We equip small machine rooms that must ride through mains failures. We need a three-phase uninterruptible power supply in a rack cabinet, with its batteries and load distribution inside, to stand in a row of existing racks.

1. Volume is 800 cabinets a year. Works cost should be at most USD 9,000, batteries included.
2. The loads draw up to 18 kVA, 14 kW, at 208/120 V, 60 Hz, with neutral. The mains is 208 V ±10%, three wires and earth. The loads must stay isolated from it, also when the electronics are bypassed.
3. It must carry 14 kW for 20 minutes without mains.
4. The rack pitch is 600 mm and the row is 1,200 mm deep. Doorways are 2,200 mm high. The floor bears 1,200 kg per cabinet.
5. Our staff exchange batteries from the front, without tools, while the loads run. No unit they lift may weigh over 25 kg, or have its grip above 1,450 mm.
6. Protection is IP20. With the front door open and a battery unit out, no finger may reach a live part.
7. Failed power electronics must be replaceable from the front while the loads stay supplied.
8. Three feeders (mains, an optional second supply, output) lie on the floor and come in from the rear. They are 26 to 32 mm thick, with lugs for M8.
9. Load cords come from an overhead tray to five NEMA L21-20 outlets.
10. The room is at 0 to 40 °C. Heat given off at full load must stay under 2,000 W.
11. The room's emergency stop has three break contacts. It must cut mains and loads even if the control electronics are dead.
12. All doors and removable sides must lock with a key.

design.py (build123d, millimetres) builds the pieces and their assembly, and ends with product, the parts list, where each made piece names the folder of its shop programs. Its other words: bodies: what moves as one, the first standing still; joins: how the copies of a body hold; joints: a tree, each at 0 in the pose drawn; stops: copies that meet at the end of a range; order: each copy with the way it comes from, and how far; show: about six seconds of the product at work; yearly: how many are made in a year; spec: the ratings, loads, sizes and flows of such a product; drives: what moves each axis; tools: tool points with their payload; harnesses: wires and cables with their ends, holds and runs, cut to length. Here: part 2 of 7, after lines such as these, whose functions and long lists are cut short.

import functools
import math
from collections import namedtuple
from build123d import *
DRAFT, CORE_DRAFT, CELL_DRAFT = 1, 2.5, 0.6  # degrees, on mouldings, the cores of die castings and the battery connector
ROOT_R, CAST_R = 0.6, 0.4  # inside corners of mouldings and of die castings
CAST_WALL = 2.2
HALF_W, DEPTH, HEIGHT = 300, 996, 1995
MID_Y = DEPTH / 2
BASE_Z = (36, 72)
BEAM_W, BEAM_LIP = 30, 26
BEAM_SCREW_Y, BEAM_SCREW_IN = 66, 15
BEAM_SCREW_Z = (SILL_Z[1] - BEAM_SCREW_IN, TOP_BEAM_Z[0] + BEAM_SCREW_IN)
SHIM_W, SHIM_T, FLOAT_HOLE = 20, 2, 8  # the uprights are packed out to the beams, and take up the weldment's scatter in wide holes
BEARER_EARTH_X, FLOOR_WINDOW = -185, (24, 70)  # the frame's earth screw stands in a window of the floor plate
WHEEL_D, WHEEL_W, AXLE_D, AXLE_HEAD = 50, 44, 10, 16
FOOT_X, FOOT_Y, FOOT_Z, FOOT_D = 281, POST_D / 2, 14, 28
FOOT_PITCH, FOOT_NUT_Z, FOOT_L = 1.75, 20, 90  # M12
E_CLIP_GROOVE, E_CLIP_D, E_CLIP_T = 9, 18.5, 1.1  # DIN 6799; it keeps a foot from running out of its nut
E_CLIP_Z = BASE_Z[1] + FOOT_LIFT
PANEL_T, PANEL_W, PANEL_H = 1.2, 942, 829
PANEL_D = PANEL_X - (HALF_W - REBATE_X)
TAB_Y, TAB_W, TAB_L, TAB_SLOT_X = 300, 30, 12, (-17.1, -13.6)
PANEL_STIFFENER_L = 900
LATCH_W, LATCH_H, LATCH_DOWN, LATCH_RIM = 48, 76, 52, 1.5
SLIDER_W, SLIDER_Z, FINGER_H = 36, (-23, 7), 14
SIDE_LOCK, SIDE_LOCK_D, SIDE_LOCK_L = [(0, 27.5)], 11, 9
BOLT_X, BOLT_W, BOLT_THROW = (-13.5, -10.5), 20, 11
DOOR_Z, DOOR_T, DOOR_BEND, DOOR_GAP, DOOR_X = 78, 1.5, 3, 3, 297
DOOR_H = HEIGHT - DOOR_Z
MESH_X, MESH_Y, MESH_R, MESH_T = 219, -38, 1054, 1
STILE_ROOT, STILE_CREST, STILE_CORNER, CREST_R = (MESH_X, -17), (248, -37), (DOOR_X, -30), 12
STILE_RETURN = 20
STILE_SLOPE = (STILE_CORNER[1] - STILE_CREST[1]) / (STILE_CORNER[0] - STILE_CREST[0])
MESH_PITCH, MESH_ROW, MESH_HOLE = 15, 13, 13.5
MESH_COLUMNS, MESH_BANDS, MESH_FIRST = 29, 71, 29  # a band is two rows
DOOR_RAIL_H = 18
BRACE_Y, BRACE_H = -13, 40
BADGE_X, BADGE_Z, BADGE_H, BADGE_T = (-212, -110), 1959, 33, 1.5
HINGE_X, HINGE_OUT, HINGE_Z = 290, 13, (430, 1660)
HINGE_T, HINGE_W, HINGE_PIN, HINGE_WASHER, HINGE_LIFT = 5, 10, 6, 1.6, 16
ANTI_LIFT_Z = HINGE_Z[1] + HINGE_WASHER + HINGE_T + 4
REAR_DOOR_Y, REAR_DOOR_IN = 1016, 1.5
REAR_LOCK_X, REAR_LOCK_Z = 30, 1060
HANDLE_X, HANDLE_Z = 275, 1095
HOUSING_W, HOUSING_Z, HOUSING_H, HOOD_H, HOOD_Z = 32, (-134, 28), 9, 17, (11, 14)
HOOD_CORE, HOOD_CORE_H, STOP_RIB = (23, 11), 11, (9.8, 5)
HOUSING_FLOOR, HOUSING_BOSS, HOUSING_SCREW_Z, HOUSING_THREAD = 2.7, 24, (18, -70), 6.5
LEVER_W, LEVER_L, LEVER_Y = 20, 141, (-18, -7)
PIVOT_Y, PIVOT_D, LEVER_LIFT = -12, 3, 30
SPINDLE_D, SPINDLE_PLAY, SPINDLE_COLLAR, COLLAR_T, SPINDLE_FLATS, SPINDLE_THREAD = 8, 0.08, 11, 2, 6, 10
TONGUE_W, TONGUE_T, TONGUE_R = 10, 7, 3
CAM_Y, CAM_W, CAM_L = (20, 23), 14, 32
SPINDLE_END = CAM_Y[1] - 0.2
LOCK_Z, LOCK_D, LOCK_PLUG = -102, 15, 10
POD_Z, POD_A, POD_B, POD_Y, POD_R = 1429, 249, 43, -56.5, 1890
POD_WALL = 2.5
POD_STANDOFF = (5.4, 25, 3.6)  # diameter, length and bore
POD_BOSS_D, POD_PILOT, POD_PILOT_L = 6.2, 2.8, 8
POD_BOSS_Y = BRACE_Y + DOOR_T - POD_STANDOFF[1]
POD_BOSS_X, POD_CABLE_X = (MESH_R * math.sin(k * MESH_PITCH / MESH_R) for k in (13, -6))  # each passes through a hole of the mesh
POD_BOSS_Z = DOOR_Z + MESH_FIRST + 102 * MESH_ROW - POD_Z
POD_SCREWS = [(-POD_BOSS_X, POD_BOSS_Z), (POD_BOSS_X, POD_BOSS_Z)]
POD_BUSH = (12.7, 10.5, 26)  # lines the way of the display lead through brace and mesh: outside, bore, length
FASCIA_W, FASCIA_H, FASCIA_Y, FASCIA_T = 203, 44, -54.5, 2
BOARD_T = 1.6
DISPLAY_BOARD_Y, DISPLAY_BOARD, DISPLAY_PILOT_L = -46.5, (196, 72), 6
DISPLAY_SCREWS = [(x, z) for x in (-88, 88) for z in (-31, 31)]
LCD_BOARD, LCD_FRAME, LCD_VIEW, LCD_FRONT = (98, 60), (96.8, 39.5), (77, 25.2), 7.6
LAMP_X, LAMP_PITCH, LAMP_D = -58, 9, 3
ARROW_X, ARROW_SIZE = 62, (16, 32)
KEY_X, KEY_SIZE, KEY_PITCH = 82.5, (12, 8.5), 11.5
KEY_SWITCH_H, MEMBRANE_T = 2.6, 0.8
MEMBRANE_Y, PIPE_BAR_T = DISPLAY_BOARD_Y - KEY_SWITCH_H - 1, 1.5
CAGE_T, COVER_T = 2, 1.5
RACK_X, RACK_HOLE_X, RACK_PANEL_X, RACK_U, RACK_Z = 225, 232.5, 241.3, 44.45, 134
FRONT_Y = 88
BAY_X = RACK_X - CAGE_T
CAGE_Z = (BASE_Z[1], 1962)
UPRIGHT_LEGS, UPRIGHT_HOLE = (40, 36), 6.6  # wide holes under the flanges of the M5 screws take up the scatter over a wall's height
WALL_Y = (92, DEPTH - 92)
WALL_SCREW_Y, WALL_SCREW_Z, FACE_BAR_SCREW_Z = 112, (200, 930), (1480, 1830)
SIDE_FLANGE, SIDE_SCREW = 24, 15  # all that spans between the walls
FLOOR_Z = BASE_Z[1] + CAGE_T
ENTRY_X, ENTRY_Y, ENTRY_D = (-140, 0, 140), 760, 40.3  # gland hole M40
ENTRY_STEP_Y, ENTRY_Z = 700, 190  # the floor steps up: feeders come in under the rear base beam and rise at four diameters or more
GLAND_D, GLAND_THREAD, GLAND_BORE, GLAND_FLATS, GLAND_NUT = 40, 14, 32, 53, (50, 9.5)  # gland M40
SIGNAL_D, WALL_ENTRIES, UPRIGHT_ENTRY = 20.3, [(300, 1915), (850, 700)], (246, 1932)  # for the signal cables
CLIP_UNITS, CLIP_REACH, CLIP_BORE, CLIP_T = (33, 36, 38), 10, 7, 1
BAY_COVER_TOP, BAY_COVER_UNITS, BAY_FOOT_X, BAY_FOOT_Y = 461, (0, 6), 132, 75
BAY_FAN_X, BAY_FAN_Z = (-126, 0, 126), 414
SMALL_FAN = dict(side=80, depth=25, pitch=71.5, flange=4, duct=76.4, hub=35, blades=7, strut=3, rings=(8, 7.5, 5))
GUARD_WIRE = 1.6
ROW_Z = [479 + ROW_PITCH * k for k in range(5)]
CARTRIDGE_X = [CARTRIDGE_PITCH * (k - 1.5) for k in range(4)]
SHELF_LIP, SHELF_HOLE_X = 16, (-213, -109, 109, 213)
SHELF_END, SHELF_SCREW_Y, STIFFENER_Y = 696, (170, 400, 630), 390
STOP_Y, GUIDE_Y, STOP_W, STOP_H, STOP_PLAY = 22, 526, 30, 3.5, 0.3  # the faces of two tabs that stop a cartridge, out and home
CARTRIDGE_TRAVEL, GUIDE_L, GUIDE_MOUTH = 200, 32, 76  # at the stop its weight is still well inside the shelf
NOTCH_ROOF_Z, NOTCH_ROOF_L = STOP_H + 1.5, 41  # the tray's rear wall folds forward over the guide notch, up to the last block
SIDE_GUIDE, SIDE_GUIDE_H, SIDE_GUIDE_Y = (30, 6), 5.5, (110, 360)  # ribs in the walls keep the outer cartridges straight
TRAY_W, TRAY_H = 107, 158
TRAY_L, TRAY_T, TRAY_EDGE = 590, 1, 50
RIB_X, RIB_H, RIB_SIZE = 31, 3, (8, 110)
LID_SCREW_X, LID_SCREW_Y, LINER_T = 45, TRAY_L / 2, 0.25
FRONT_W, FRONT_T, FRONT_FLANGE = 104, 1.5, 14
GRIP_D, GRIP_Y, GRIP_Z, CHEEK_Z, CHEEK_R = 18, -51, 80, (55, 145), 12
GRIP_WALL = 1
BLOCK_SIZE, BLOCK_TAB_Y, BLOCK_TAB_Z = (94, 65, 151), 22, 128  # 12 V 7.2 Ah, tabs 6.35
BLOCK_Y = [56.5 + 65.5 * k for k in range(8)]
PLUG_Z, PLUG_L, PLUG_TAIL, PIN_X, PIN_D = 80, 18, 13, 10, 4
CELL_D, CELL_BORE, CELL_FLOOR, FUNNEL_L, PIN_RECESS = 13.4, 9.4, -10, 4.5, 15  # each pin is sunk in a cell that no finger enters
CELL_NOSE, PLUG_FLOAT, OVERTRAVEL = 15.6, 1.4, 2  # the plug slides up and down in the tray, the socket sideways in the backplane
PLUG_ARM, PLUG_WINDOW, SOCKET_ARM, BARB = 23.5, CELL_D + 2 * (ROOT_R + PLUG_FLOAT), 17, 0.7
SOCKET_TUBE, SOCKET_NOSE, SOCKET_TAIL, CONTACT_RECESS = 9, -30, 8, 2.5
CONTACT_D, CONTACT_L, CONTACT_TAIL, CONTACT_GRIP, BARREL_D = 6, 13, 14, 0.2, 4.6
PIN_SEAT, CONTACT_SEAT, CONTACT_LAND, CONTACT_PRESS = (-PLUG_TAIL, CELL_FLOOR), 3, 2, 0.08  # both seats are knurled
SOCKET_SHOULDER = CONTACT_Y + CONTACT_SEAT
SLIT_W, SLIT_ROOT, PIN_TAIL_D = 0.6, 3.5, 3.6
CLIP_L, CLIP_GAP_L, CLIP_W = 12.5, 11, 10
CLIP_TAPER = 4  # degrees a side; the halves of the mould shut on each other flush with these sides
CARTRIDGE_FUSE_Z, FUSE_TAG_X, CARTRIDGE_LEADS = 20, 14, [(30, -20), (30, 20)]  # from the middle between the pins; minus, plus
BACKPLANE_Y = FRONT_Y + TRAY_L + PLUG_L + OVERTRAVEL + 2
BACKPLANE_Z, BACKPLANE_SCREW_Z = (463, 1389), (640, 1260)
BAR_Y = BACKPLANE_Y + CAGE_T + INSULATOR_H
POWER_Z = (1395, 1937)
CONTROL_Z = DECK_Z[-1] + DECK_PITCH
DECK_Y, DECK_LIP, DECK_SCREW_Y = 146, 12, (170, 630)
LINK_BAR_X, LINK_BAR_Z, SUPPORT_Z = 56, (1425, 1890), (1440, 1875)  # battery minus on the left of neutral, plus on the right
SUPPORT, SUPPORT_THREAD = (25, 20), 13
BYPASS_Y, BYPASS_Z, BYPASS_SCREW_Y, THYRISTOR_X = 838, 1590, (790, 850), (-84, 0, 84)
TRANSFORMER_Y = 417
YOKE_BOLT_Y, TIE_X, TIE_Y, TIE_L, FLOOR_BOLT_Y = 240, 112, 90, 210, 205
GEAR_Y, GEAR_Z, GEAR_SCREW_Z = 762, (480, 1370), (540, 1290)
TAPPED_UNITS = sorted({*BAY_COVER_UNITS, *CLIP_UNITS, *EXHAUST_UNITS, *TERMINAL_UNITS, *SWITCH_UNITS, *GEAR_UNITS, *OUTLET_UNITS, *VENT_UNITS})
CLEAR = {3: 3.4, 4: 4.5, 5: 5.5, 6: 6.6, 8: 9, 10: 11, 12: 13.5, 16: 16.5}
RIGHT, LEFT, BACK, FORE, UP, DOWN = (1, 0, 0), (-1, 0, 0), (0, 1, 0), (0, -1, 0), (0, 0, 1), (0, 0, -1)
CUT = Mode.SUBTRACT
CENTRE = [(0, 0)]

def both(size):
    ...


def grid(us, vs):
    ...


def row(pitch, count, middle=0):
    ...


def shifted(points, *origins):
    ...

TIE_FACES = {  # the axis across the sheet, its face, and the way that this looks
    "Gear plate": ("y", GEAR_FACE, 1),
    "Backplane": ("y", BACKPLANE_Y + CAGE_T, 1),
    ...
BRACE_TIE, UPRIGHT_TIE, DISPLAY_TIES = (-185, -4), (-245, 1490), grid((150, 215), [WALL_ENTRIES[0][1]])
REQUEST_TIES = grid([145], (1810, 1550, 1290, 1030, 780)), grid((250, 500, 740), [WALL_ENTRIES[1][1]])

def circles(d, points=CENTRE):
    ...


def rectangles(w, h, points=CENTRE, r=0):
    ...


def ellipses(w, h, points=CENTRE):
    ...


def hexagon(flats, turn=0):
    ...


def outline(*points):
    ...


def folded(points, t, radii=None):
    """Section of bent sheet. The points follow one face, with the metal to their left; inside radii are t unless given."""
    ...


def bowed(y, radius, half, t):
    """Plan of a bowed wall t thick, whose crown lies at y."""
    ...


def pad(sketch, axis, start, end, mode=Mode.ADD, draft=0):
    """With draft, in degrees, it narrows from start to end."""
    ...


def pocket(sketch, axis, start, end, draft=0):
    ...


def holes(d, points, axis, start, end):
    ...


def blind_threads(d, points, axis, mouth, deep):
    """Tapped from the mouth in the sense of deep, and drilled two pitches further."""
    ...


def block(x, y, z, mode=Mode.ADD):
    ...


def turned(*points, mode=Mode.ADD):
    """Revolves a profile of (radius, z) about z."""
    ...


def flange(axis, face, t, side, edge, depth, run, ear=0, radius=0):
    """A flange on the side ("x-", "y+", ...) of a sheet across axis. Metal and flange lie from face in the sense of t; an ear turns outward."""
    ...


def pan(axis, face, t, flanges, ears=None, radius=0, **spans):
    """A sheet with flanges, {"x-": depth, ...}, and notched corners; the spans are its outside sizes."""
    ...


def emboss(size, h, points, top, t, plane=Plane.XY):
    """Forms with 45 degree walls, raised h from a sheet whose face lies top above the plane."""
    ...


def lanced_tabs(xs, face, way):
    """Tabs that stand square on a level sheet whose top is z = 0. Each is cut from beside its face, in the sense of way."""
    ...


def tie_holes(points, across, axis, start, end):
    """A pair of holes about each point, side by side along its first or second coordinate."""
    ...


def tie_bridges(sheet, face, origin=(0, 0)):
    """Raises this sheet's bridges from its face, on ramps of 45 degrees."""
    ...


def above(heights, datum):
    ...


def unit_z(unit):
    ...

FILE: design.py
def make_castor_wheel():
    with BuildPart() as wheel:
        pad(circles(WHEEL_D), "x", *both(WHEEL_W / 2))
        fillet(wheel.edges().filter_by(GeomType.CIRCLE), 5)
        holes(AXLE_D + 0.1, CENTRE, "x", *both(WHEEL_W))
    return wheel.part


def make_levelling_foot():
    with BuildPart() as foot:
        turned((0, 0), (FOOT_D / 2 - 1, 0), (FOOT_D / 2, 1), (FOOT_D / 2, 7), (10, 9), (6, 9), (6, FOOT_L - 1), (5, FOOT_L), (0, FOOT_L))
        pad(hexagon(22), "z", 7, FOOT_NUT_Z)
        pocket(circles(E_CLIP_D) - circles(E_CLIP_GROOVE), "z", E_CLIP_Z, E_CLIP_Z + E_CLIP_T + 0.05)
    return foot.part


def make_foot_clip():
    mouth, r = 0.85 * E_CLIP_GROOVE / 2, E_CLIP_D / 2
    with BuildPart() as clip:
        pad(circles(E_CLIP_D), "z", 0, E_CLIP_T)
        holes(E_CLIP_GROOVE, CENTRE, "z", 0, E_CLIP_T)
        block((0, r), both(mouth), (0, E_CLIP_T), CUT)
    return clip.part


# Side panels


def make_side_panel():
    with BuildPart() as panel:
        pan("x", 0, -PANEL_T, {"y-": PANEL_D, "y+": PANEL_D, "z+": PANEL_D, "z-": PANEL_D - 3 * PANEL_T}, y=both(PANEL_W / 2), z=(0, PANEL_H))
        for y in both(TAB_Y):  # tabs that hook into the beam below
            flange("z", PANEL_T, -PANEL_T, "x-", -PANEL_D, TAB_L, (y - TAB_W / 2, y + TAB_W / 2))
        pocket(rectangles(LATCH_W - 2 * LATCH_RIM, LATCH_H - 2 * LATCH_RIM, [(0, PANEL_H - LATCH_DOWN)], 2), "x", -PANEL_T, 0)
        block((-PANEL_D, BOLT_X[1] + 1), both(BOLT_W / 2 + 1), (PANEL_H - PANEL_T, PANEL_H), CUT)
    return panel.part


def hat_section(t, long):
    pad(folded([(40, 0), (22, 0), (22, -10.5), (-22, -10.5), (-22, 0), (-40, 0)], t), "x", *both(long / 2))


def make_panel_stiffener():
    with BuildPart() as hat:
        hat_section(PANEL_T, PANEL_STIFFENER_L)
    return hat.part


def make_side_latch():
    wide, high = LATCH_W - 2 * LATCH_RIM - 0.2, LATCH_H - 2 * LATCH_RIM - 0.2
    well = (SLIDER_Z[0] - BOLT_THROW, SLIDER_Z[1] + FINGER_H)
    with BuildPart() as latch:
        pad(rectangles(wide, high, r=2), "x", -15, 0)
        pocket(outline((0, high / 2), (-3, high / 2 - 3), (-15, high / 2 - 3), (-15, high / 2)), "y", *both(wide))  # lets it swing in, bolt first
        pad(rectangles(LATCH_W, LATCH_H, r=3.5), "x", 0, 0.5)
        for side in both(1):  # barbs
            pad(outline((-PANEL_T, side * wide / 2), (-PANEL_T, side * (wide / 2 + BARB)), (-6, side * wide / 2)), "z", -28, -8)
        block((BOLT_X[1], 1), both(SLIDER_W / 2 + 0.2), well, CUT)
        block((BOLT_X[0] - 0.1, BOLT_X[1] + 0.1), both(BOLT_W / 2 + 0.1), (well[0], LATCH_H), CUT)
        holes(SIDE_LOCK_D, SIDE_LOCK, "x", -SIDE_LOCK_L, 1)
    return latch.part


def make_side_latch_slider():
    with BuildPart() as slider:
        block(BOLT_X, both(BOLT_W / 2), (SLIDER_Z[0], LATCH_DOWN + BOLT_THROW - 1))
        chamfer(slider.edges().filter_by(Axis.Y).group_by(Axis.Z)[-1].sort_by(Axis.X)[0], 2)
        block((BOLT_X[1], 0), both(SLIDER_W / 2), SLIDER_Z)
    return slider.part


def make_side_latch_lock():
    with BuildPart() as lock:
        pad(circles(SIDE_LOCK_D, SIDE_LOCK), "x", -SIDE_LOCK_L, 0.5)
        pocket(rectangles(1.6, 7, SIDE_LOCK), "x", -6, 0.5)
    return lock.part


# Front door


def stile():
    path = [(MESH_X, -DOOR_GAP), STILE_ROOT, STILE_CREST, STILE_CORNER, (DOOR_X, -DOOR_GAP), (DOOR_X - STILE_RETURN, -DOOR_GAP)]
    pad(folded([(x - DOOR_X, y) for x, y in path], DOOR_T, [DOOR_BEND, CREST_R, DOOR_BEND, DOOR_BEND]), "z", 0, DOOR_H)


def hinge_notches(x, y):
    for z in above(HINGE_Z, DOOR_Z):
        block(x, y, (z - HINGE_T - HINGE_LIFT - 1, z + HINGE_WASHER), CUT)


HANDLE = Pos(HANDLE_X, STILE_CREST[1] + STILE_SLOPE * (HANDLE_X - STILE_CREST[0]), HANDLE_Z) * Rot(0, 0, math.degrees(math.atan(STILE_SLOPE)))


def make_lock_stile():
    with BuildPart() as part:
        stile()
        for d, z in ((HOUSING_BOSS + 0.5, 0), (22, LOCK_Z), *((CLEAR[4], z) for z in HOUSING_SCREW_Z)):  # under the handle
            with Locations(Pos(-DOOR_X, 0, -DOOR_Z) * HANDLE * Pos(0, 0, z) * Rot(90, 0, 0)):
                Cylinder(d / 2, 4 * DOOR_T, mode=CUT)
    return part.part


def make_hinge_stile():
    with BuildPart() as part:
        stile()
        hinge_notches((-STILE_RETURN, 0), (-25, 0))
        block((-STILE_RETURN, -11), (-DOOR_GAP - DOOR_T, 0), above((HINGE_Z[1], ANTI_LIFT_Z + 5), DOOR_Z), CUT)  # swings past the anti-lift screw
        mirror(about=Plane.YZ, mode=Mode.REPLACE)
    return part.part


def mesh_strip(low, high, rows):
    """A strip of the bowed sheet with these rows of holes."""
    with BuildPart() as strip:
        pad(bowed(0, MESH_R, MESH_X, MESH_T), "z", low, high)
        punch = Plane.XZ.offset(MESH_R + MESH_T) * hexagon(MESH_HOLE, 30).face()
        hits = [Pos(0, MESH_R, MESH_FIRST + k * MESH_ROW) * Rot(0, 0, math.degrees(s / MESH_R)) * punch for k in rows for s in row(MESH_PITCH, MESH_COLUMNS - k % 2)]
        extrude(hits, amount=-3 * MESH_T, mode=CUT)
    return strip.part


def skin(strip, *seams):
    """The faces of a strip but those in the seams, where it meets its neighbours."""
    return Compound([face for face in strip.faces() if not any(all(abs(v.Z - z) < 1e-4 for v in face.vertices()) for z in seams)])


def make_door_mesh():
    step, last = 2 * MESH_ROW, 2 * MESH_BANDS
    top = MESH_FIRST + MESH_BANDS * step
    band = skin(mesh_strip(MESH_FIRST, MESH_FIRST + step, (0, 1, 2)), MESH_FIRST, MESH_FIRST + step)
    strips = [skin(mesh_strip(0, MESH_FIRST, [0]), MESH_FIRST), *(Pos(0, 0, k * step) * band for k in range(MESH_BANDS)), skin(mesh_strip(top, DOOR_H, (last, last + 1)), top)]
    return Part([Solid(Shell([face for strip in strips for face in strip.faces()]))])


def make_door_rail():
    with BuildPart() as rail:
        pad(bowed(MESH_Y + MESH_T, MESH_R - MESH_T, MESH_X, 50), "z", 0, DOOR_T)
        block(both(MESH_X), (-DOOR_GAP - 2 * DOOR_T, 50), (0, DOOR_T), CUT)
        flange("z", 0, DOOR_T, "y+", -DOOR_GAP, DOOR_RAIL_H, both(MESH_X))
    return rail.part


def make_door_brace():  # behind the pod
    deep = -DOOR_GAP - BRACE_Y
    with BuildPart() as brace:
        pan("y", 0, DOOR_T, {"z-": deep, "z+": deep}, x=both(MESH_X), z=both(BRACE_H / 2))
        holes(POD_STANDOFF[0], POD_SCREWS, "y", 0, DOOR_T)
        holes(POD_BUSH[0] + 0.1, [(POD_CABLE_X, POD_BOSS_Z)], "y", 0, DOOR_T)
        tie_holes([BRACE_TIE], 1, "y", 0, DOOR_T)
    return brace.part


def make_pod_bush():
    r, bore, long = POD_BUSH[0] / 2, POD_BUSH[1] / 2, POD_BUSH[2]
    with BuildPart() as bush:
        turned((bore, 1.5), (r + 1.5, 1.5), (r + 1.5, 0), (r, 0), (r, -DOOR_T), (r + 0.5, -DOOR_T), (r, -DOOR_T - 3), (r, -long), (bore, -long))
    return bush.part


def make_badge():
    with BuildPart() as badge:
        pad(bowed(-BADGE_T, MESH_R + BADGE_T, (BADGE_X[1] - BADGE_X[0]) / 2, BADGE_T), "z", 0, BADGE_H)
    return badge.part


def faces_at(casting, y):
    return casting.faces().filter_by(Axis.Y).filter_by_position(Axis.Y, y - 0.01, y + 0.01)


def roots_at(casting, *levels):
    """The inside corners where walls rise from the faces at these y."""
    floors = [face for y in levels for face in faces_at(casting, y)]
    return [edge for face in floors for edge in face.edges() if casting.solid().distance_to(edge @ 0.5 + face.normal_at() * 0.2) < 0.1]


def housing_casting():
    (low, high), side, well = HOUSING_Z, HOUSING_W / 2, LEVER_W / 2 + 0.5
    seat, stop, (upper, lower) = CAM_Y[0] - 0.1, CAM_W / 2, grid([0], HOUSING_SCREW_Z)
    flank = [(side, 0), (side - 0.05, -2), (side - 1.5, -HOUSING_H)]
    with BuildSketch() as section:
        with BuildLine():
            Polyline(*[(-x, y) for x, y in flank[::-1]], *flank)
            ThreePointArc(flank[-1], (0, -HOOD_H - 1), (-flank[-1][0], -HOUSING_H))
        make_face()
    with BuildSketch() as profile:
        add(outline((0, low), (0, high), (-4, high - 0.2), (-HOOD_H, HOOD_Z[1]), (-HOUSING_H, HOOD_Z[0]), (-HOUSING_H, low + 8), (-4, low + 0.2)))
        fillet(profile.vertices().sort_by_distance((-HOUSING_H, HOOD_Z[0]))[0], 1)
    with BuildSketch() as rest:  # the lever rests on this boss and its rib
        add([circles(10, [lower]), rectangles(2 * well + 3, 3, [lower])])
        fillet(rest.vertices().filter_by_position(Axis.X, *both(well)), 1)
    with BuildSketch() as hub:  # its ribs end in the cam's two stops
        Circle(stop)
        add([rectangles(*STOP_RIB, [(STOP_RIB[0] / 2, stop - STOP_RIB[1] / 2)]), rectangles(*STOP_RIB[::-1], [(STOP_RIB[1] / 2 - stop, -STOP_RIB[0] / 2)])])
        fillet(hub.vertices().filter_by(lambda corner: corner.X > corner.Y), 1)
    with BuildSketch() as hollows:
        add(rectangles(*HOOD_CORE, [(0, HOOD_Z[1] + 0.5 + HOOD_CORE[1] / 2)]))
        add([circles(4 + 2 * CAST_WALL, [upper]), rectangles(CAST_WALL, 2 * high)], mode=CUT)
        fillet(hollows.vertices(), 1.2)
    with BuildPart() as cores:  # they hollow the hood round its screw boss
        pad(hollows.sketch, "y", 0, -HOOD_CORE_H, draft=CORE_DRAFT)
        split(bisect_by=Plane((0, CAST_WALL * math.sqrt(2) - HOOD_H, HOOD_Z[1]), z_dir=(0, 1, -1)))
        fillet(cores.edges() - faces_at(cores, 0).edges(), CAST_R)
    with BuildPart() as housing:
        pad(profile.sketch, "x", *both(side))
        pad(section.sketch, "z", low, high, Mode.INTERSECT)
        pocket(rectangles(2 * well, -low, [(0, low / 2)]), "y", -HOUSING_FLOOR, -HOOD_H, -CORE_DRAFT)
        pocket(circles(LEVER_W + 3.5), "y", -HOUSING_FLOOR, -HOOD_H, -CORE_DRAFT)
        pad(rest.sketch, "y", -HOUSING_FLOOR, LEVER_Y[1], draft=CORE_DRAFT)
        fillet(faces_at(housing, -HOUSING_FLOOR).edges(), CAST_R)
        pad(hub.sketch, "y", 0, seat + 2.5, draft=DRAFT)
        fillet(roots_at(housing, 0), CAST_R)
        pocket(rectangles(4 * stop, 4 * stop, [(-stop, stop)]), "y", seat, CAM_Y[1], -DRAFT)
        for end in (seat, -HOUSING_FLOOR):  # cored from both ends for the spindle
            pocket(circles(SPINDLE_D - 1.5), "y", 0, end, -DRAFT)
        holes(SPINDLE_COLLAR + 1, CENTRE, "y", -HOUSING_FLOOR, COLLAR_T - HOUSING_FLOOR)
        pocket(rectangles(6.5, 19, [(0, LOCK_Z)], 1), "y", 0, -HOUSING_FLOOR, -2 * CORE_DRAFT)  # passes the lock's tongue
        pocket(circles(3, [upper]), "y", 0, 1.5 - HOOD_CORE_H, CORE_DRAFT)  # cored for the screws
        pocket(circles(3, [lower]), "y", LEVER_Y[1], 0, CORE_DRAFT)
        pocket(circles(4, grid(both(well + 1), [well])), "y", 0, -HOUSING_THREAD, CORE_DRAFT)  # cores the shoulders
        fillet(roots_at(housing, COLLAR_T - HOUSING_FLOOR, -HOUSING_THREAD, 1.5 - HOOD_CORE_H), CAST_R)
        add(cores.part, mode=CUT)
    return housing.part


def make_handle_housing():
    with BuildPart() as housing:
        add(housing_casting())
        holes(SPINDLE_D, CENTRE, "y", -HOUSING_FLOOR, CAM_Y[0])
        blind_threads(4, [(0, HOUSING_SCREW_Z[0])], "y", 0, -HOUSING_THREAD)
        holes(4, [(0, HOUSING_SCREW_Z[1])], "y", LEVER_Y[1], 0)
    return housing.part


def lever_casting():
    (face, under), floor = LEVER_Y, LEVER_Y[0] + 2
    with BuildSketch() as plan:
        with Locations((0, (LEVER_W - LEVER_L) / 2)):
            SlotOverall(LEVER_L, LEVER_W, rotation=90)
    with BuildSketch() as hollows:  # they leave a boss for the lock, and two cheeks for the spindle's tongue
        offset(plan.sketch, -CAST_WALL)
        add([circles(LOCK_D + 4, [(0, LOCK_Z)]), rectangles(LEVER_W, LEVER_W, [(0, (LEVER_W - TONGUE_T) / 2)])], mode=CUT)
        Rectangle(TONGUE_W + 0.9, 2 * TONGUE_T + 0.5)
        fillet(hollows.vertices().filter_by_position(Axis.Y, LOCK_Z - LOCK_D, LEVER_W), 1)
    with BuildPart() as lever:
        pad(plan.sketch, "y", under, face, draft=DRAFT)
        fillet(lever.faces().sort_by(Axis.Y)[0].edges(), 2)
        pocket(hollows.sketch, "y", under, floor, CORE_DRAFT)
        fillet(roots_at(lever, floor), CAST_R)
        pocket(circles(LOCK_D - 0.8, [(0, LOCK_Z)]), "y", face, under, CORE_DRAFT)
    return lever.part

def make_handle_lever():
    with BuildPart() as lever:
        add(lever_casting())
        holes(LOCK_D, [(0, LOCK_Z)], "y", *LEVER_Y)
        holes(PIVOT_D - 0.02, [(PIVOT_Y, 0)], "x", *both(LEVER_W))
    return lever.part


def make_handle_spindle():
    with BuildPart() as spindle:
        pad(circles(SPINDLE_COLLAR), "y", -HOUSING_FLOOR, COLLAR_T - HOUSING_FLOOR)
        pad(circles(SPINDLE_D - SPINDLE_PLAY), "y", -HOUSING_FLOOR, SPINDLE_END)
        chamfer(spindle.edges().sort_by(Axis.Y)[-1], 0.4)
        block(both(TONGUE_W / 2), (PIVOT_Y - TONGUE_T / 2, -HOUSING_FLOOR), both(TONGUE_T / 2))
        fillet(spindle.edges().filter_by(Axis.X).group_by(Axis.Y)[0], TONGUE_R)
        pad(circles(SPINDLE_COLLAR), "y", LEVER_Y[0], SPINDLE_END, Mode.INTERSECT)
        holes(PIVOT_D + 0.1, [(PIVOT_Y, 0)], "x", *both(TONGUE_W / 2))
        pocket(rectangles(SPINDLE_D, 2, grid([0], both(SPINDLE_FLATS / 2 + 1))), "y", *CAM_Y)
        blind_threads(4, CENTRE, "y", SPINDLE_END, -SPINDLE_THREAD)
    return spindle.part


def make_latch_cam():
    with BuildPart() as cam:
        with BuildSketch(Plane.XZ):
            Circle(CAM_W / 2)
            Rectangle(CAM_L, CAM_W, align=(Align.MAX, Align.CENTER))
        extrude(amount=CAM_Y[0] - CAM_Y[1])
        fillet(cam.edges().filter_by(Axis.Y).group_by(Axis.X)[0], 3)
        with BuildSketch(Plane.XZ):
            Circle(SPINDLE_D / 2 + 0.05)
            Rectangle(2 * SPINDLE_D, SPINDLE_FLATS + 0.1, mode=Mode.INTERSECT)
        extrude(amount=CAM_Y[0] - CAM_Y[1], mode=CUT)
    return cam.part


def make_handle_lock():
    with BuildPart() as barrel:
        pad(circles(LOCK_D + 2), "y", LEVER_Y[0] - 1, LEVER_Y[0])
        pad(circles(LOCK_D + 0.08), "y", LEVER_Y[0], -4)
        holes(LOCK_PLUG + 0.1, CENTRE, "y", LEVER_Y[0] - 1, -6)
        holes(4.1, CENTRE, "y", -6, -4)
    return barrel.part


def make_handle_lock_plug():
    with BuildPart() as plug:
        pad(circles(LOCK_PLUG), "y", LEVER_Y[0] - 1, -6)
        pad(circles(4), "y", -6, 1)
        pad(circles(8), "y", -3.9, -3)
        block((-2.1, LOCK_D / 2 - 0.5), (0.2, 2.2), both(2.1))  # its tongue turns behind the housing
        pocket(rectangles(1.6, 7), "y", LEVER_Y[0] - 1, -8)
    return plug.part


# Display. All but the board and the LCD keep the door's y.


def door_relief(high, mode):
    """What lies behind the faces of mesh and stiles, which the pod's rim follows."""
    with BuildSketch() as stiles:
        add(outline(*[(x - 0.3, y - 0.3) for x, y in ((MESH_X - 1, 0), STILE_ROOT, STILE_CREST, STILE_CORNER, (DOOR_X, 0))]))
        fillet(stiles.vertices(), DOOR_BEND)
        mirror(about=Plane.YZ)
    for plan in (bowed(MESH_Y, MESH_R, MESH_X, 40), stiles.sketch):
        pad(plan, "z", *both(high), mode)


def make_display_pod():
    window, land = (FASCIA_W + 3, FASCIA_H + 3), DISPLAY_BOARD_Y - FASCIA_T
    with BuildPart() as room:
        pad(ellipses(2 * (POD_A - 1.4 * POD_WALL), 2 * (POD_B - POD_WALL)), "y", BRACE_Y, POD_Y, draft=DRAFT)
        pad(bowed(POD_Y + POD_WALL, POD_R - POD_WALL, HALF_W, 70), "z", *both(POD_B), Mode.INTERSECT)
        pocket(rectangles(window[0] + 4.4, window[1] + 4.4, r=5), "y", land, POD_Y, -DRAFT)  # collar round the window
        pocket(circles(5.8, DISPLAY_SCREWS), "y", DISPLAY_BOARD_Y, POD_Y, -DRAFT)  # bosses for the board
        pocket(circles(POD_BOSS_D, POD_SCREWS), "y", POD_BOSS_Y, POD_Y, -DRAFT)  # bosses for the door's standoffs
        fillet(room.faces().filter_by(GeomType.CYLINDER).sort_by(SortBy.AREA)[-1].edges(), ROOT_R)
    with BuildPart() as pod:
        pad(ellipses(2 * POD_A, 2 * POD_B), "y", BRACE_Y, POD_Y - 1, draft=DRAFT)
        pad(bowed(POD_Y, POD_R, HALF_W, 70), "z", *both(2 * POD_B), Mode.INTERSECT)
        fillet(pod.faces().filter_by(GeomType.CYLINDER)[0].edges(), 2)
        add(room.part, mode=CUT)
        door_relief(2 * POD_B, CUT)
        pocket(rectangles(*window, r=3), "y", land, POD_Y - 1, DRAFT)
        pocket(circles(POD_PILOT, POD_SCREWS), "y", POD_BOSS_Y, POD_BOSS_Y - POD_PILOT_L, 0.6)
        holes(2.3, DISPLAY_SCREWS, "y", DISPLAY_BOARD_Y - DISPLAY_PILOT_L, DISPLAY_BOARD_Y)
        fillet(roots_at(pod, POD_BOSS_Y - POD_PILOT_L, DISPLAY_BOARD_Y - DISPLAY_PILOT_L), ROOT_R)
    return pod.part


def key_shapes(play):
    with BuildSketch() as keys:
        with Locations((ARROW_X, 0)):
            Ellipse(ARROW_SIZE[0] / 2 + play, ARROW_SIZE[1] / 2 + play)
            Rectangle(2 * ARROW_SIZE[0], 2.5 - 2 * play, mode=CUT)
        with Locations(*grid([KEY_X], row(KEY_PITCH, 3))):
            Ellipse(KEY_SIZE[0] / 2 + play, KEY_SIZE[1] / 2 + play)
    return keys.sketch


def make_display_fascia():
    with BuildPart() as fascia:
        pad(rectangles(FASCIA_W, FASCIA_H, r=2.5), "y", DISPLAY_BOARD_Y, FASCIA_Y, draft=DRAFT)
        pad(rectangles(FASCIA_W + 7, FASCIA_H + 10.6, r=3), "y", DISPLAY_BOARD_Y - FASCIA_T, DISPLAY_BOARD_Y)  # flange
        pocket(rectangles(FASCIA_W - 2 * FASCIA_T, FASCIA_H - 2 * FASCIA_T, r=1), "y", DISPLAY_BOARD_Y, FASCIA_Y + FASCIA_T, DRAFT)
        fillet(roots_at(fascia, DISPLAY_BOARD_Y - FASCIA_T, FASCIA_Y + FASCIA_T), ROOT_R)
        for opening in (rectangles(LCD_VIEW[0] + 1, LCD_VIEW[1] + 1, r=1), key_shapes(0.4), circles(LAMP_D + 0.2, grid([LAMP_X], row(LAMP_PITCH, 4)))):
            pocket(opening, "y", FASCIA_Y, FASCIA_Y + FASCIA_T)
    return fascia.part


KEYS = grid([ARROW_X], both(ARROW_SIZE[1] / 4)) + grid([KEY_X], row(KEY_PITCH, 3))


def make_keypad():
    middle = [((ARROW_X + KEY_X - 1) / 2, 0)]
    wide, high = KEY_X - ARROW_X + 23, FASCIA_H - 2 * (FASCIA_T + ROOT_R)
    with BuildPart() as keypad:  # a membrane on a rim carries the keys, each over its switch
        for end, floor in ((DISPLAY_BOARD_Y, MEMBRANE_Y), (FASCIA_Y + FASCIA_T, MEMBRANE_Y - MEMBRANE_T)):
            pad(rectangles(wide, high, middle, 3), "y", MEMBRANE_Y, end, draft=DRAFT)
            pocket(rectangles(wide - 3, high - 3, middle, 1.5), "y", end, floor, DRAFT)
        for root, top in zip(key_shapes(0).faces(), key_shapes(-0.12).faces()):
            loft([Plane.XZ.offset(-MEMBRANE_Y) * root, Plane.XZ.offset(1.5 - FASCIA_Y) * top], ruled=True)
        pad(circles(3, KEYS), "y", MEMBRANE_Y, DISPLAY_BOARD_Y - KEY_SWITCH_H)
    return keypad.part


def make_light_pipe():
    with BuildPart() as pipe:
        pad(rectangles(6, 4 * LAMP_PITCH), "y", FASCIA_Y + FASCIA_T, FASCIA_Y + FASCIA_T + PIPE_BAR_T)
        pad(circles(LAMP_D, grid([0], row(LAMP_PITCH, 4))), "y", FASCIA_Y, DISPLAY_BOARD_Y - 1.5)
    return pipe.part


def make_display_board():
    with BuildPart() as board:
        pad(rectangles(*DISPLAY_BOARD, r=3), "z", 0, BOARD_T)
        pocket(rectangles(LCD_FRAME[0] + 1, LCD_FRAME[1] + 1, r=1), "z", 0, BOARD_T)
        holes(3.2, DISPLAY_SCREWS, "z", 0, BOARD_T)
    return board.part


def make_lcd():
    with BuildPart() as lcd:
        pad(rectangles(*LCD_BOARD), "z", -BOARD_T, 0)
        pad(rectangles(*LCD_FRAME), "z", 0, LCD_FRONT)
        pad(rectangles(*LCD_VIEW), "z", 0, LCD_FRONT + 0.5)
    return lcd.part


# Rear doors


@functools.cache
def make_right_rear_door():
    deep, inner = REAR_DOOR_Y - DEPTH - DOOR_GAP, REAR_DOOR_IN - DOOR_X
    with BuildPart() as door:
        pan("y", 0, -DOOR_T, dict.fromkeys(("x-", "x+", "z-", "z+"), deep), radius=DOOR_BEND, x=(inner, 0), z=(0, DOOR_H))
        hinge_notches((HINGE_X - HINGE_W / 2 - DOOR_X, 0), (-deep, 0))
        with BuildSketch(Plane.XZ):
            with Locations((REAR_LOCK_X - DOOR_X, REAR_LOCK_Z - DOOR_Z)):
                Circle(19.2 / 2)
                Rectangle(16.2, 20, mode=Mode.INTERSECT)
        extrude(amount=DOOR_T, mode=CUT)
        pocket(rectangles(10, 105, grid(row(13.5, 16, -135), row(114, 16, DOOR_H / 2))), "y", -DOOR_T, 0)
    return door.part


def make_left_rear_door():
    with BuildPart() as door:
        mirror(make_right_rear_door(), Plane.YZ)
    return door.part


def make_cam_lock():
    with BuildPart() as barrel:
        pad(circles(19), "z", -25, 0)
        block(both(10), both(8), (-25, 0), Mode.INTERSECT)
        turned((0, 0), (11.5, 0), (11.5, 1.5), (10.5, 2.5), (0, 2.5))
        holes(13.1, CENTRE, "z", -25, 2.5)
    return barrel.part


def make_cam_lock_plug():
    with BuildPart() as plug:
        pad(circles(13), "z", -25.2, 2.5)
        pocket(rectangles(2.3, 7.8), "z", -14, 2.5)
        pad(rectangles(7, 7), "z", -27.2, -25.2)
    return plug.part


def make_cam_lock_tongue():
    with BuildPart() as tongue:
        pad(rectangles(48, 16, [(16, 0)], 5), "z", -27.2, -25.2)
        pocket(rectangles(7, 7), "z", -27.2, -25.2)
        pad(circles(13), "z", -28.2, -27.2)  # its screw
        pad(hexagon(8), "z", -31, -27.2)
    return tongue.part


def make_panel_nut(d, flats, t):
    with BuildPart() as nut:
        pad(hexagon(flats), "z", 0, t)
        holes(d, CENTRE, "z", 0, t)
    return nut.part


# Inner cage


def make_right_upright():
    wide = HALF_W - BEAM_W - SHIM_T - RACK_X - CAGE_T
    with BuildPart() as upright:
        pad(folded([(0, UPRIGHT_LEGS[0]), (0, 0), (wide, 0), (wide, -UPRIGHT_LEGS[1])], CAGE_T), "z", 0, CAGE_Z[1] - CAGE_Z[0])
        holes(5, grid([RACK_HOLE_X - RACK_X], above(map(unit_z, TAPPED_UNITS), CAGE_Z[0])), "y", 0, CAGE_T)
        holes(SIGNAL_D, [(UPRIGHT_ENTRY[0] - RACK_X, UPRIGHT_ENTRY[1] - CAGE_Z[0])], "y", 0, CAGE_T)
        holes(UPRIGHT_HOLE, grid([WALL_SCREW_Y - FRONT_Y], above(WALL_SCREW_Z + FACE_BAR_SCREW_Z, CAGE_Z[0])), "x", 0, CAGE_T)
        holes(FLOAT_HOLE, grid([BEAM_SCREW_Y - FRONT_Y], above(BEAM_SCREW_Z, CAGE_Z[0])), "x", wide, wide + CAGE_T)
    return upright.part


def make_left_upright():
    with BuildPart() as upright:
        mirror(make_right_upright(), Plane.YZ)
        tie_holes(shifted([UPRIGHT_TIE], (RACK_X, -CAGE_Z[0])), 0, "y", 0, CAGE_T)
    return upright.part


def make_beam_shim():  # chosen to suit the gap
    with BuildPart() as shim:
        pad(rectangles(SHIM_W, SHIM_W, r=2), "z", 0, SHIM_T)
        holes(CLEAR[5], CENTRE, "z", 0, SHIM_T)
        block((0, SHIM_W), both(CLEAR[5] / 2), (0, SHIM_T), CUT)
    return shim.part


# (y, z) of the screws that pass through each wall
SPAN_SCREWS = [
    *grid(SHELF_SCREW_Y, above(ROW_Z, SIDE_SCREW)),
    *grid(DECK_SCREW_Y, [*above([POWER_Z[0], CONTROL_Z], SIDE_SCREW), POWER_Z[1] + SIDE_SCREW]),
    *grid([BACKPLANE_Y + SIDE_SCREW], BACKPLANE_SCREW_Z),
    *grid([GEAR_Y + SIDE_SCREW], GEAR_SCREW_Z),
    *grid(BYPASS_SCREW_Y, [BYPASS_Z - SIDE_SCREW]),
]
FACE_BAR_SCREWS = grid([WALL_SCREW_Y], FACE_BAR_SCREW_Z)
SUPPORT_SCREWS = grid([BAR_Y - SUPPORT[0] / 2], SUPPORT_Z)
UPRIGHT_SCREWS = [*grid([WALL_SCREW_Y], WALL_SCREW_Z), *grid([DEPTH - WALL_SCREW_Y], WALL_SCREW_Z + FACE_BAR_SCREW_Z)]


def bay_wall(name, openings=()):
    way, slings = TIE_FACES[name][2], grid((MID_Y - 250, MID_Y + 280), [CAGE_Z[1] - 55])
    block(both(CAGE_T / 2), above(WALL_Y, MID_Y), above(CAGE_Z, CAGE_Z[0]))
    for d, points in ((CLEAR[5], SPAN_SCREWS + FACE_BAR_SCREWS + SUPPORT_SCREWS), (5, UPRIGHT_SCREWS), (11, slings), *openings):
        holes(d, [(y - MID_Y, z - CAGE_Z[0]) for y, z in points], "x", *both(CAGE_T))
    guides = grid([way * y for y in above(SIDE_GUIDE_Y, MID_Y - FRONT_Y)], above(ROW_Z, CAGE_Z[0] - PLUG_Z))
    emboss(SIDE_GUIDE, SIDE_GUIDE_H, guides, CAGE_T / 2, CAGE_T, Plane((0, 0, 0), (0, way, 0), (way, 0, 0)))
    tie_bridges(name, way * CAGE_T / 2, (MID_Y, CAGE_Z[0]))


def make_left_bay_wall():
    with BuildPart() as wall:
        bay_wall("Left bay wall", [(SIGNAL_D, WALL_ENTRIES)])
        for across, points in enumerate((REQUEST_TIES[0], REQUEST_TIES[1] + DISPLAY_TIES)):
            tie_holes(shifted(points, (-MID_Y, -CAGE_Z[0])), across, "x", *both(CAGE_T))
    return wall.part


def make_right_bay_wall():
    with BuildPart() as wall:
        bay_wall("Right bay wall")
    return wall.part


def make_cable_clip():
    loop = [(CLIP_REACH, CLIP_BORE / 2 + CLIP_T)]
    with BuildPart() as clip:
        block((-5, CLIP_REACH), both(5), (0, 2 * CLIP_T))
        pad(circles(CLIP_BORE + 2 * CLIP_T, loop), "y", *both(5))
        holes(CLIP_BORE, loop, "y", *both(5))
        holes(5.2, CENTRE, "z", 0, 2 * CLIP_T)
    return clip.part


def make_floor_plate():
    front, step, leg = above((WALL_Y[0], ENTRY_STEP_Y, WALL_Y[1] - CAGE_T), TRANSFORMER_Y)
    high = ENTRY_Z - FLOOR_Z
    with BuildPart() as floor:
        pad(folded([(front, 0), (step, 0), (step, high), (leg, high), (leg, 0)], CAGE_T), "x", *both(BAY_X - 1))
        holes(CLEAR[10], grid(both(TIE_X), both(FLOOR_BOLT_Y)), "z", 0, CAGE_T)
        holes(ENTRY_D, grid(ENTRY_X, [ENTRY_Y - TRANSFORMER_Y]), "z", high, high + CAGE_T)
        pocket(rectangles(*FLOOR_WINDOW, [(BEARER_EARTH_X, FLOOR_BOLT_Y)], 5), "z", 0, CAGE_T)
    return floor.part


def make_cable_gland():  # gland M40
    with BuildPart() as gland:
        turned((0, -GLAND_THREAD), (GLAND_D / 2, -GLAND_THREAD), (GLAND_D / 2, 0), (25, 0), (25, 33), (22, 42), (17, 46), (0, 46))
        for low, high in ((0, 11), (13, 29)):  # body and dome nut
            pad(hexagon(GLAND_FLATS), "z", low, high)
        holes(GLAND_BORE, CENTRE, "z", -GLAND_THREAD, 46)
    return gland.part


def level_span(y, lip, screws):
    """A level sheet between the walls, its top at z = 0, with tapped side flanges."""
    pan("z", 0, -CAGE_T, {"x-": SIDE_FLANGE, "x+": SIDE_FLANGE, "y-": lip, "y+": lip}, x=both(BAY_X), y=y)
    holes(5, grid(screws, [-SIDE_SCREW]), "x", *both(BAY_X))


def upright_span(z, screws):
    """An upright sheet between the walls, its front at y = 0 and its foot at z = 0, with tapped side flanges."""
    pan("y", 0, CAGE_T, {"x-": SIDE_FLANGE, "x+": SIDE_FLANGE}, x=both(BAY_X), z=above(z, z[0]))
    holes(5, grid([SIDE_SCREW], above(screws, z[0])), "x", *both(BAY_X))


def make_battery_shelf():
    with BuildPart() as shelf:
        level_span((0, SHELF_END - FRONT_Y), SHELF_LIP, above(SHELF_SCREW_Y, FRONT_Y))
        holes(4, grid(SHELF_HOLE_X, [-10]), "y", 0, CAGE_T)  # for a battery lock kit
        lanced_tabs(CARTRIDGE_X, STOP_Y, 1)  # a cartridge must be lifted over these
        lanced_tabs(CARTRIDGE_X, GUIDE_Y, -1)  # these lead it to its socket and stop it short of it
    return shelf.part


def make_shelf_stiffener():
    with BuildPart() as hat:
        hat_section(COVER_T, 2 * (BAY_X - 8))
    return hat.part


def fan_screws(fan, centres):
    return [(u + du, v + dv) for u, v in centres for du, dv in grid(both(fan["pitch"] / 2), both(fan["pitch"] / 2))]


def make_bay_cover():
    fans = grid(BAY_FAN_X, [BAY_FAN_Z - BASE_Z[1]])
    with BuildPart() as cover:
        pan("y", 0, -COVER_T, {"z-": 22}, x=both(RACK_PANEL_X), z=(0, BAY_COVER_TOP - BASE_Z[1]))
        holes(SMALL_FAN["duct"], fans, "y", -COVER_T, 0)
        holes(CLEAR[5], fan_screws(SMALL_FAN, fans) + grid(both(RACK_HOLE_X), above(map(unit_z, BAY_COVER_UNITS), BASE_Z[1])), "y", -COVER_T, 0)
        holes(CLEAR[5], grid(both(BAY_FOOT_X), [BAY_FOOT_Y - FRONT_Y]), "z", 0, COVER_T)
    return cover.part


# Fans. The outlet lies on z = 0 and the air flows toward -z.


def make_fan_frame(fan):
    side, depth = fan["side"], fan["depth"]
    with BuildPart() as frame:
        for z in (0, depth - fan["flange"]):
            pad(rectangles(side, side, r=0.42 * (side - fan["pitch"])), "z", z, z + fan["flange"])
        pad(circles(side - 0.4), "z", 0, depth)
        holes(fan["duct"], CENTRE, "z", 0, depth)
        for shape in (circles(fan["hub"]), rectangles(fan["duct"] + 1, 4.5), rectangles(4.5, fan["duct"] + 1)):
            pad(shape, "z", 0, fan["strut"])
        holes(4.3, fan_screws(fan, CENTRE), "z", 0, depth)
    return frame.part


def make_fan_rotor(fan):
    low, high = fan["strut"] + 0.4, fan["depth"] - 0.5
    tip = fan["duct"] / 2 - 0.012 * fan["side"] - 0.1
    with BuildPart() as blade:
        for r, lean in ((fan["hub"] / 2 - 6, 48), (tip + 2, 28)):
            c, s = math.cos(math.radians(lean)), math.sin(math.radians(lean))
            half = min(0.46 * (high - low) / s, 0.9 * r * math.tan(math.pi / fan["blades"]) / c)
            with BuildSketch(Plane((r, 0, (low + high) / 2), (0, c, s), RIGHT)):
                with BuildLine():
                    ThreePointArc((-half, 0), (0, 0.14 * half + 1.2), (half, 0))
                    ThreePointArc((half, 0), (0, 0.14 * half), (-half, 0))
                make_face()
        loft()
        pad(circles(2 * tip), "z", low, high, Mode.INTERSECT)
    with BuildPart() as rotor:
        pad(circles(fan["hub"]), "z", low, high)
        fillet(rotor.edges().group_by(Axis.Z)[-1], 1)
        with PolarLocations(0, fan["blades"]):
            add(blade.part)
    return rotor.part


def make_fan_guard(fan):
    wire, corner = GUARD_WIRE / 2, fan["pitch"] / math.sqrt(2)
    first, step, count = fan["rings"]
    with BuildPart() as guard:
        pad(circles(8.5, fan_screws(fan, CENTRE)), "z", 0, GUARD_WIRE)
        with PolarLocations((corner + first - 5) / 2, 4, 45):
            with Locations((0, 0, wire)):
                Box(corner - first - 2, GUARD_WIRE, GUARD_WIRE)
        with BuildSketch(Plane.XZ):
            with Locations(*[(first + k * step, 2.6 * wire) for k in range(count)]):
                Circle(wire)
        revolve(axis=Axis.Z)
        holes(5.2, fan_screws(fan, CENTRE), "z", 0, GUARD_WIRE)
    return guard.part


# Battery cartridge


def make_cartridge_tray():
    side, deep = TRAY_W / 2, TRAY_W / 2 + TRAY_EDGE
    slot = STOP_W / 2 + STOP_PLAY
    notch = [(slot, GUIDE_Y), (slot, GUIDE_Y + GUIDE_L), (GUIDE_MOUTH / 2, TRAY_L)]
    with BuildPart() as tray:
        pan("x", -side, TRAY_T, {"z-": deep, "z+": deep, "y+": deep}, y=(0, TRAY_L), z=(0, TRAY_H))
        for run in ((3, 21), (TRAY_L - 36, TRAY_L - 6)):  # tabs that hold the lid's lower edge
            block((TRAY_EDGE, side - 2 * TRAY_T), run, (0, TRAY_T))
            flange("z", 0, TRAY_T, "x+", side, 10, run)
        emboss(RIB_SIZE, RIB_H, grid(both(RIB_X), [(a + b) / 2 for a, b in zip(BLOCK_Y[::2], BLOCK_Y[1::2])]), TRAY_T, TRAY_T)  # two under each pair of blocks
        block(both(slot), (STOP_Y - 2 * CAGE_T, STOP_Y + CARTRIDGE_TRAVEL), (0, TRAY_T), CUT)  # the shelf's front tab runs here
        pocket(outline(*notch, *[(-x, y) for x, y in notch[::-1]]), "z", 0, TRAY_T)  # the flared notch finds the rear tab
        block(both(side), (TRAY_L - 2 * TRAY_T, TRAY_L), (0, NOTCH_ROOF_Z + 2 * TRAY_T), CUT)
        flange("y", TRAY_L, -TRAY_T, "z-", NOTCH_ROOF_Z, NOTCH_ROOF_L, both(TRAY_EDGE))  # keeps fingers from the board
        pocket(rectangles(2 * PLUG_ARM + 0.2, PLUG_WINDOW, [(0, PLUG_Z)]), "y", TRAY_L - TRAY_T, TRAY_L)
        pocket(rectangles(4, 20, grid(row(10, 8), (22, TRAY_H - 22))), "y", TRAY_L - TRAY_T, TRAY_L)  # gas vents
        holes(2.3, [(LID_SCREW_X, LID_SCREW_Y)], "z", TRAY_H - TRAY_T, TRAY_H)
    return tray.part


def make_cartridge_front():
    side, low, high = FRONT_W / 2, TRAY_T, TRAY_H - TRAY_T
    flat = side - 3 * FRONT_T
    with BuildPart() as front:
        pad(folded([(side, GRIP_Y - CHEEK_R), (side, FRONT_T), (-side, FRONT_T), (-side, GRIP_Y - CHEEK_R)], FRONT_T), "z", low + 3 * FRONT_T, high - 3 * FRONT_T)
        with BuildSketch(Plane.YZ):  # the cheeks that carry the grip
            with BuildLine():
                FilletPolyline((-7, CHEEK_Z[1]), (GRIP_Y - CHEEK_R + 0.1, GRIP_Z + 6), (GRIP_Y - CHEEK_R + 0.1, GRIP_Z - 11), (-7, CHEEK_Z[0]), radius=10)
                Polyline((-7, CHEEK_Z[0]), (-7, 0), (5, 0), (5, TRAY_H), (-7, TRAY_H), (-7, CHEEK_Z[1]))
            make_face()
        extrude(amount=FRONT_W, both=True, mode=Mode.INTERSECT)
        flange("y", 0, FRONT_T, "z+", high, FRONT_FLANGE, both(flat))
        for run in ((-flat, -16), (16, flat)):
            flange("y", 0, FRONT_T, "z-", low, FRONT_FLANGE, run)
        holes(GRIP_D + 0.1, [(GRIP_Y, GRIP_Z)], "x", *both(side))
        pocket(rectangles(4.5, 4.5, grid(row(7, 13), row(7, 7, 36))), "y", 0, FRONT_T)
    return front.part


def make_cartridge_grip():
    r, end, wall = GRIP_D / 2, FRONT_W / 2, GRIP_WALL
    half = [(r, end), (r + 1.5, end), (r + 1.5, end + wall), (r - wall, end + wall)]
    with BuildPart() as grip:  # a tube whose ends are flared over the cheeks
        turned(*half, *[(u, -z) for u, z in half[::-1]])
    return grip.part


def make_cartridge_lid():
    screw_x = LID_SCREW_X - TRAY_W / 2 + TRAY_T
    with BuildPart() as lid:
        pan("x", 0, -TRAY_T, {"z+": 16}, y=(2, TRAY_L), z=(2 * TRAY_T, TRAY_H + TRAY_T))
        holes(3.2, [(screw_x, LID_SCREW_Y)], "z", TRAY_H, TRAY_H + TRAY_T)
    return lid.part


def make_cartridge_liner():  # film between the terminals and the lid
    with BuildPart() as liner:
        block((-LINER_T, 0), (20, TRAY_L - 5), (5, TRAY_H - 3))
    return liner.part


def make_battery_block():
    high, wide, long = BLOCK_SIZE
    with BuildPart() as battery:
        pad(rectangles(wide, long, [(0, long / 2)]), "x", 0, high)
        chamfer(battery.edges().filter_by(Axis.X), 2)
        for y in both(BLOCK_TAB_Y):
            pad(outline((high, BLOCK_TAB_Z + 12), (high + 4.4, BLOCK_TAB_Z + 12), (high + 4.4, BLOCK_TAB_Z), (high + 3.6, BLOCK_TAB_Z), (high + 3.6, BLOCK_TAB_Z + 11), (high, BLOCK_TAB_Z + 11)), "y", y - 3.175, y + 3.175)
    return battery.part


def clip_gap(reach, t):
    return [(reach - 3.5, 0), (reach - 3.25, CLIP_GAP_L), (reach - 2, CLIP_GAP_L), (reach - 0.9, t - 1), (reach, t - 1), (reach, t), (reach + BARB, t)]


def spring_clip(reach, t):
    """A V-shaped clip as (across, deep): a leg through the window, and a wing that comes back to catch behind a sheet t thick."""
    return [*clip_gap(reach, t), (reach - 0.6, CLIP_L), (reach - 4.7, CLIP_L), (reach - 5, 0)]


PINS = grid(both(PIN_X), [0])

def make_cartridge_plug():
    wide, throat = 2 * (PLUG_ARM - 3.5), PLUG_L - FUNNEL_L
    with BuildPart() as clips:
        for side in both(1):
            pad(outline(*[(side * u, -v) for u, v in spring_clip(PLUG_ARM, TRAY_T)]), "z", *both(CLIP_W))
        pad(rectangles(3 * PLUG_ARM, CLIP_W), "y", 0, -PLUG_TAIL, Mode.INTERSECT, CLIP_TAPER)
    with BuildPart() as plug:
        pad(rectangles(wide + 4, 30, r=2), "y", 0, 2)
        pocket(rectangles(4, CLIP_W + 2, grid(both(wide / 2 + 2), [0])), "y", 0, 2)  # open in front of the clips
        pad(circles(CELL_NOSE, PINS), "y", 2, PLUG_L, draft=CELL_DRAFT)
        pad(circles(CELL_D, PINS), "y", 0, -PLUG_TAIL, draft=DRAFT)
        add(clips.part)
        fillet(roots_at(plug, 2, 0, -CLIP_GAP_L), ROOT_R)
        pocket(circles(CELL_BORE, PINS), "y", throat, CELL_FLOOR, CELL_DRAFT)
        pocket(circles(CELL_BORE, PINS), "y", throat, PLUG_L, -25)  # funnel for the socket's tube
        fillet(roots_at(plug, CELL_FLOOR), ROOT_R)
        holes(PIN_D - CONTACT_PRESS, PINS, "y", *PIN_SEAT)
    return plug.part


def pin_profile():
    """(radius, z) from the solder tail over seat and collar to the tip."""
    r, tail, (start, end), tip = PIN_D / 2, PIN_TAIL_D / 2, PIN_SEAT, PLUG_L - PIN_RECESS
    return [(tail, start - 4), (tail, start), (r, start + 0.4), (r, end), (r + 0.8, end), (r + 0.8, end + 0.8), (r, end + 0.8), (r, tip - 1.5), (r - 0.8, tip)]


def make_plug_pin():
    profile = pin_profile()
    with BuildPart() as pin:
        turned((0, profile[0][1]), *profile, (0, profile[-1][1]))
    return pin.part


def make_cartridge_board():  # carries the fuse and takes the two leads
    with BuildPart() as board:
        pad(rectangles(80, 60, r=2), "z", 0, BOARD_T)
        holes(PIN_TAIL_D + 0.2, PINS, "z", 0, BOARD_T)
    return board.part


def make_cartridge_fuse():  # fuse 10x38 with solder tags
    with BuildPart() as fuse:
        pad(circles(10, [(0, 7)]), "x", *both(19))
        for x in (-19, 9.5):
            pad(circles(10.3, [(0, 7)]), "x", x, x + 9.5)
        pad(rectangles(5.5, 6, grid(both(FUSE_TAG_X), [0])), "z", 0, 4)
    return fuse.part


def make_battery_socket():  # floats sideways in the backplane; each contact is drawn in by its lead onto a shoulder
    seat, land = circles(CONTACT_D - CONTACT_PRESS, PINS), SOCKET_SHOULDER - CONTACT_LAND
    with BuildPart() as socket:
        for side in both(1):
            pad(outline(*[(v, side * u) for u, v in spring_clip(SOCKET_ARM, CAGE_T)]), "x", *both(CLIP_W))
        pad(rectangles(CLIP_W, 3 * SOCKET_ARM), "y", 0, CLIP_L + 1, Mode.INTERSECT, CLIP_TAPER)
        pad(rectangles(40, 2 * (SOCKET_ARM - 3.5), r=2), "y", -2, 0)
        pad(circles(SOCKET_TUBE, PINS), "y", 0, SOCKET_TAIL, draft=DRAFT)
        pad(circles(SOCKET_TUBE, PINS), "y", -2, SOCKET_NOSE, draft=CELL_DRAFT)
        fillet(socket.edges().group_by(Axis.Y)[0], ROOT_R)
        fillet(roots_at(socket, -2, 0, CLIP_GAP_L), ROOT_R)
        pocket(seat, "y", land, SOCKET_NOSE, -DRAFT)
        pocket(seat, "y", land, SOCKET_SHOULDER)
        pocket(circles(BARREL_D + 0.2, PINS), "y", SOCKET_SHOULDER, SOCKET_TAIL, -CELL_DRAFT)
    return socket.part
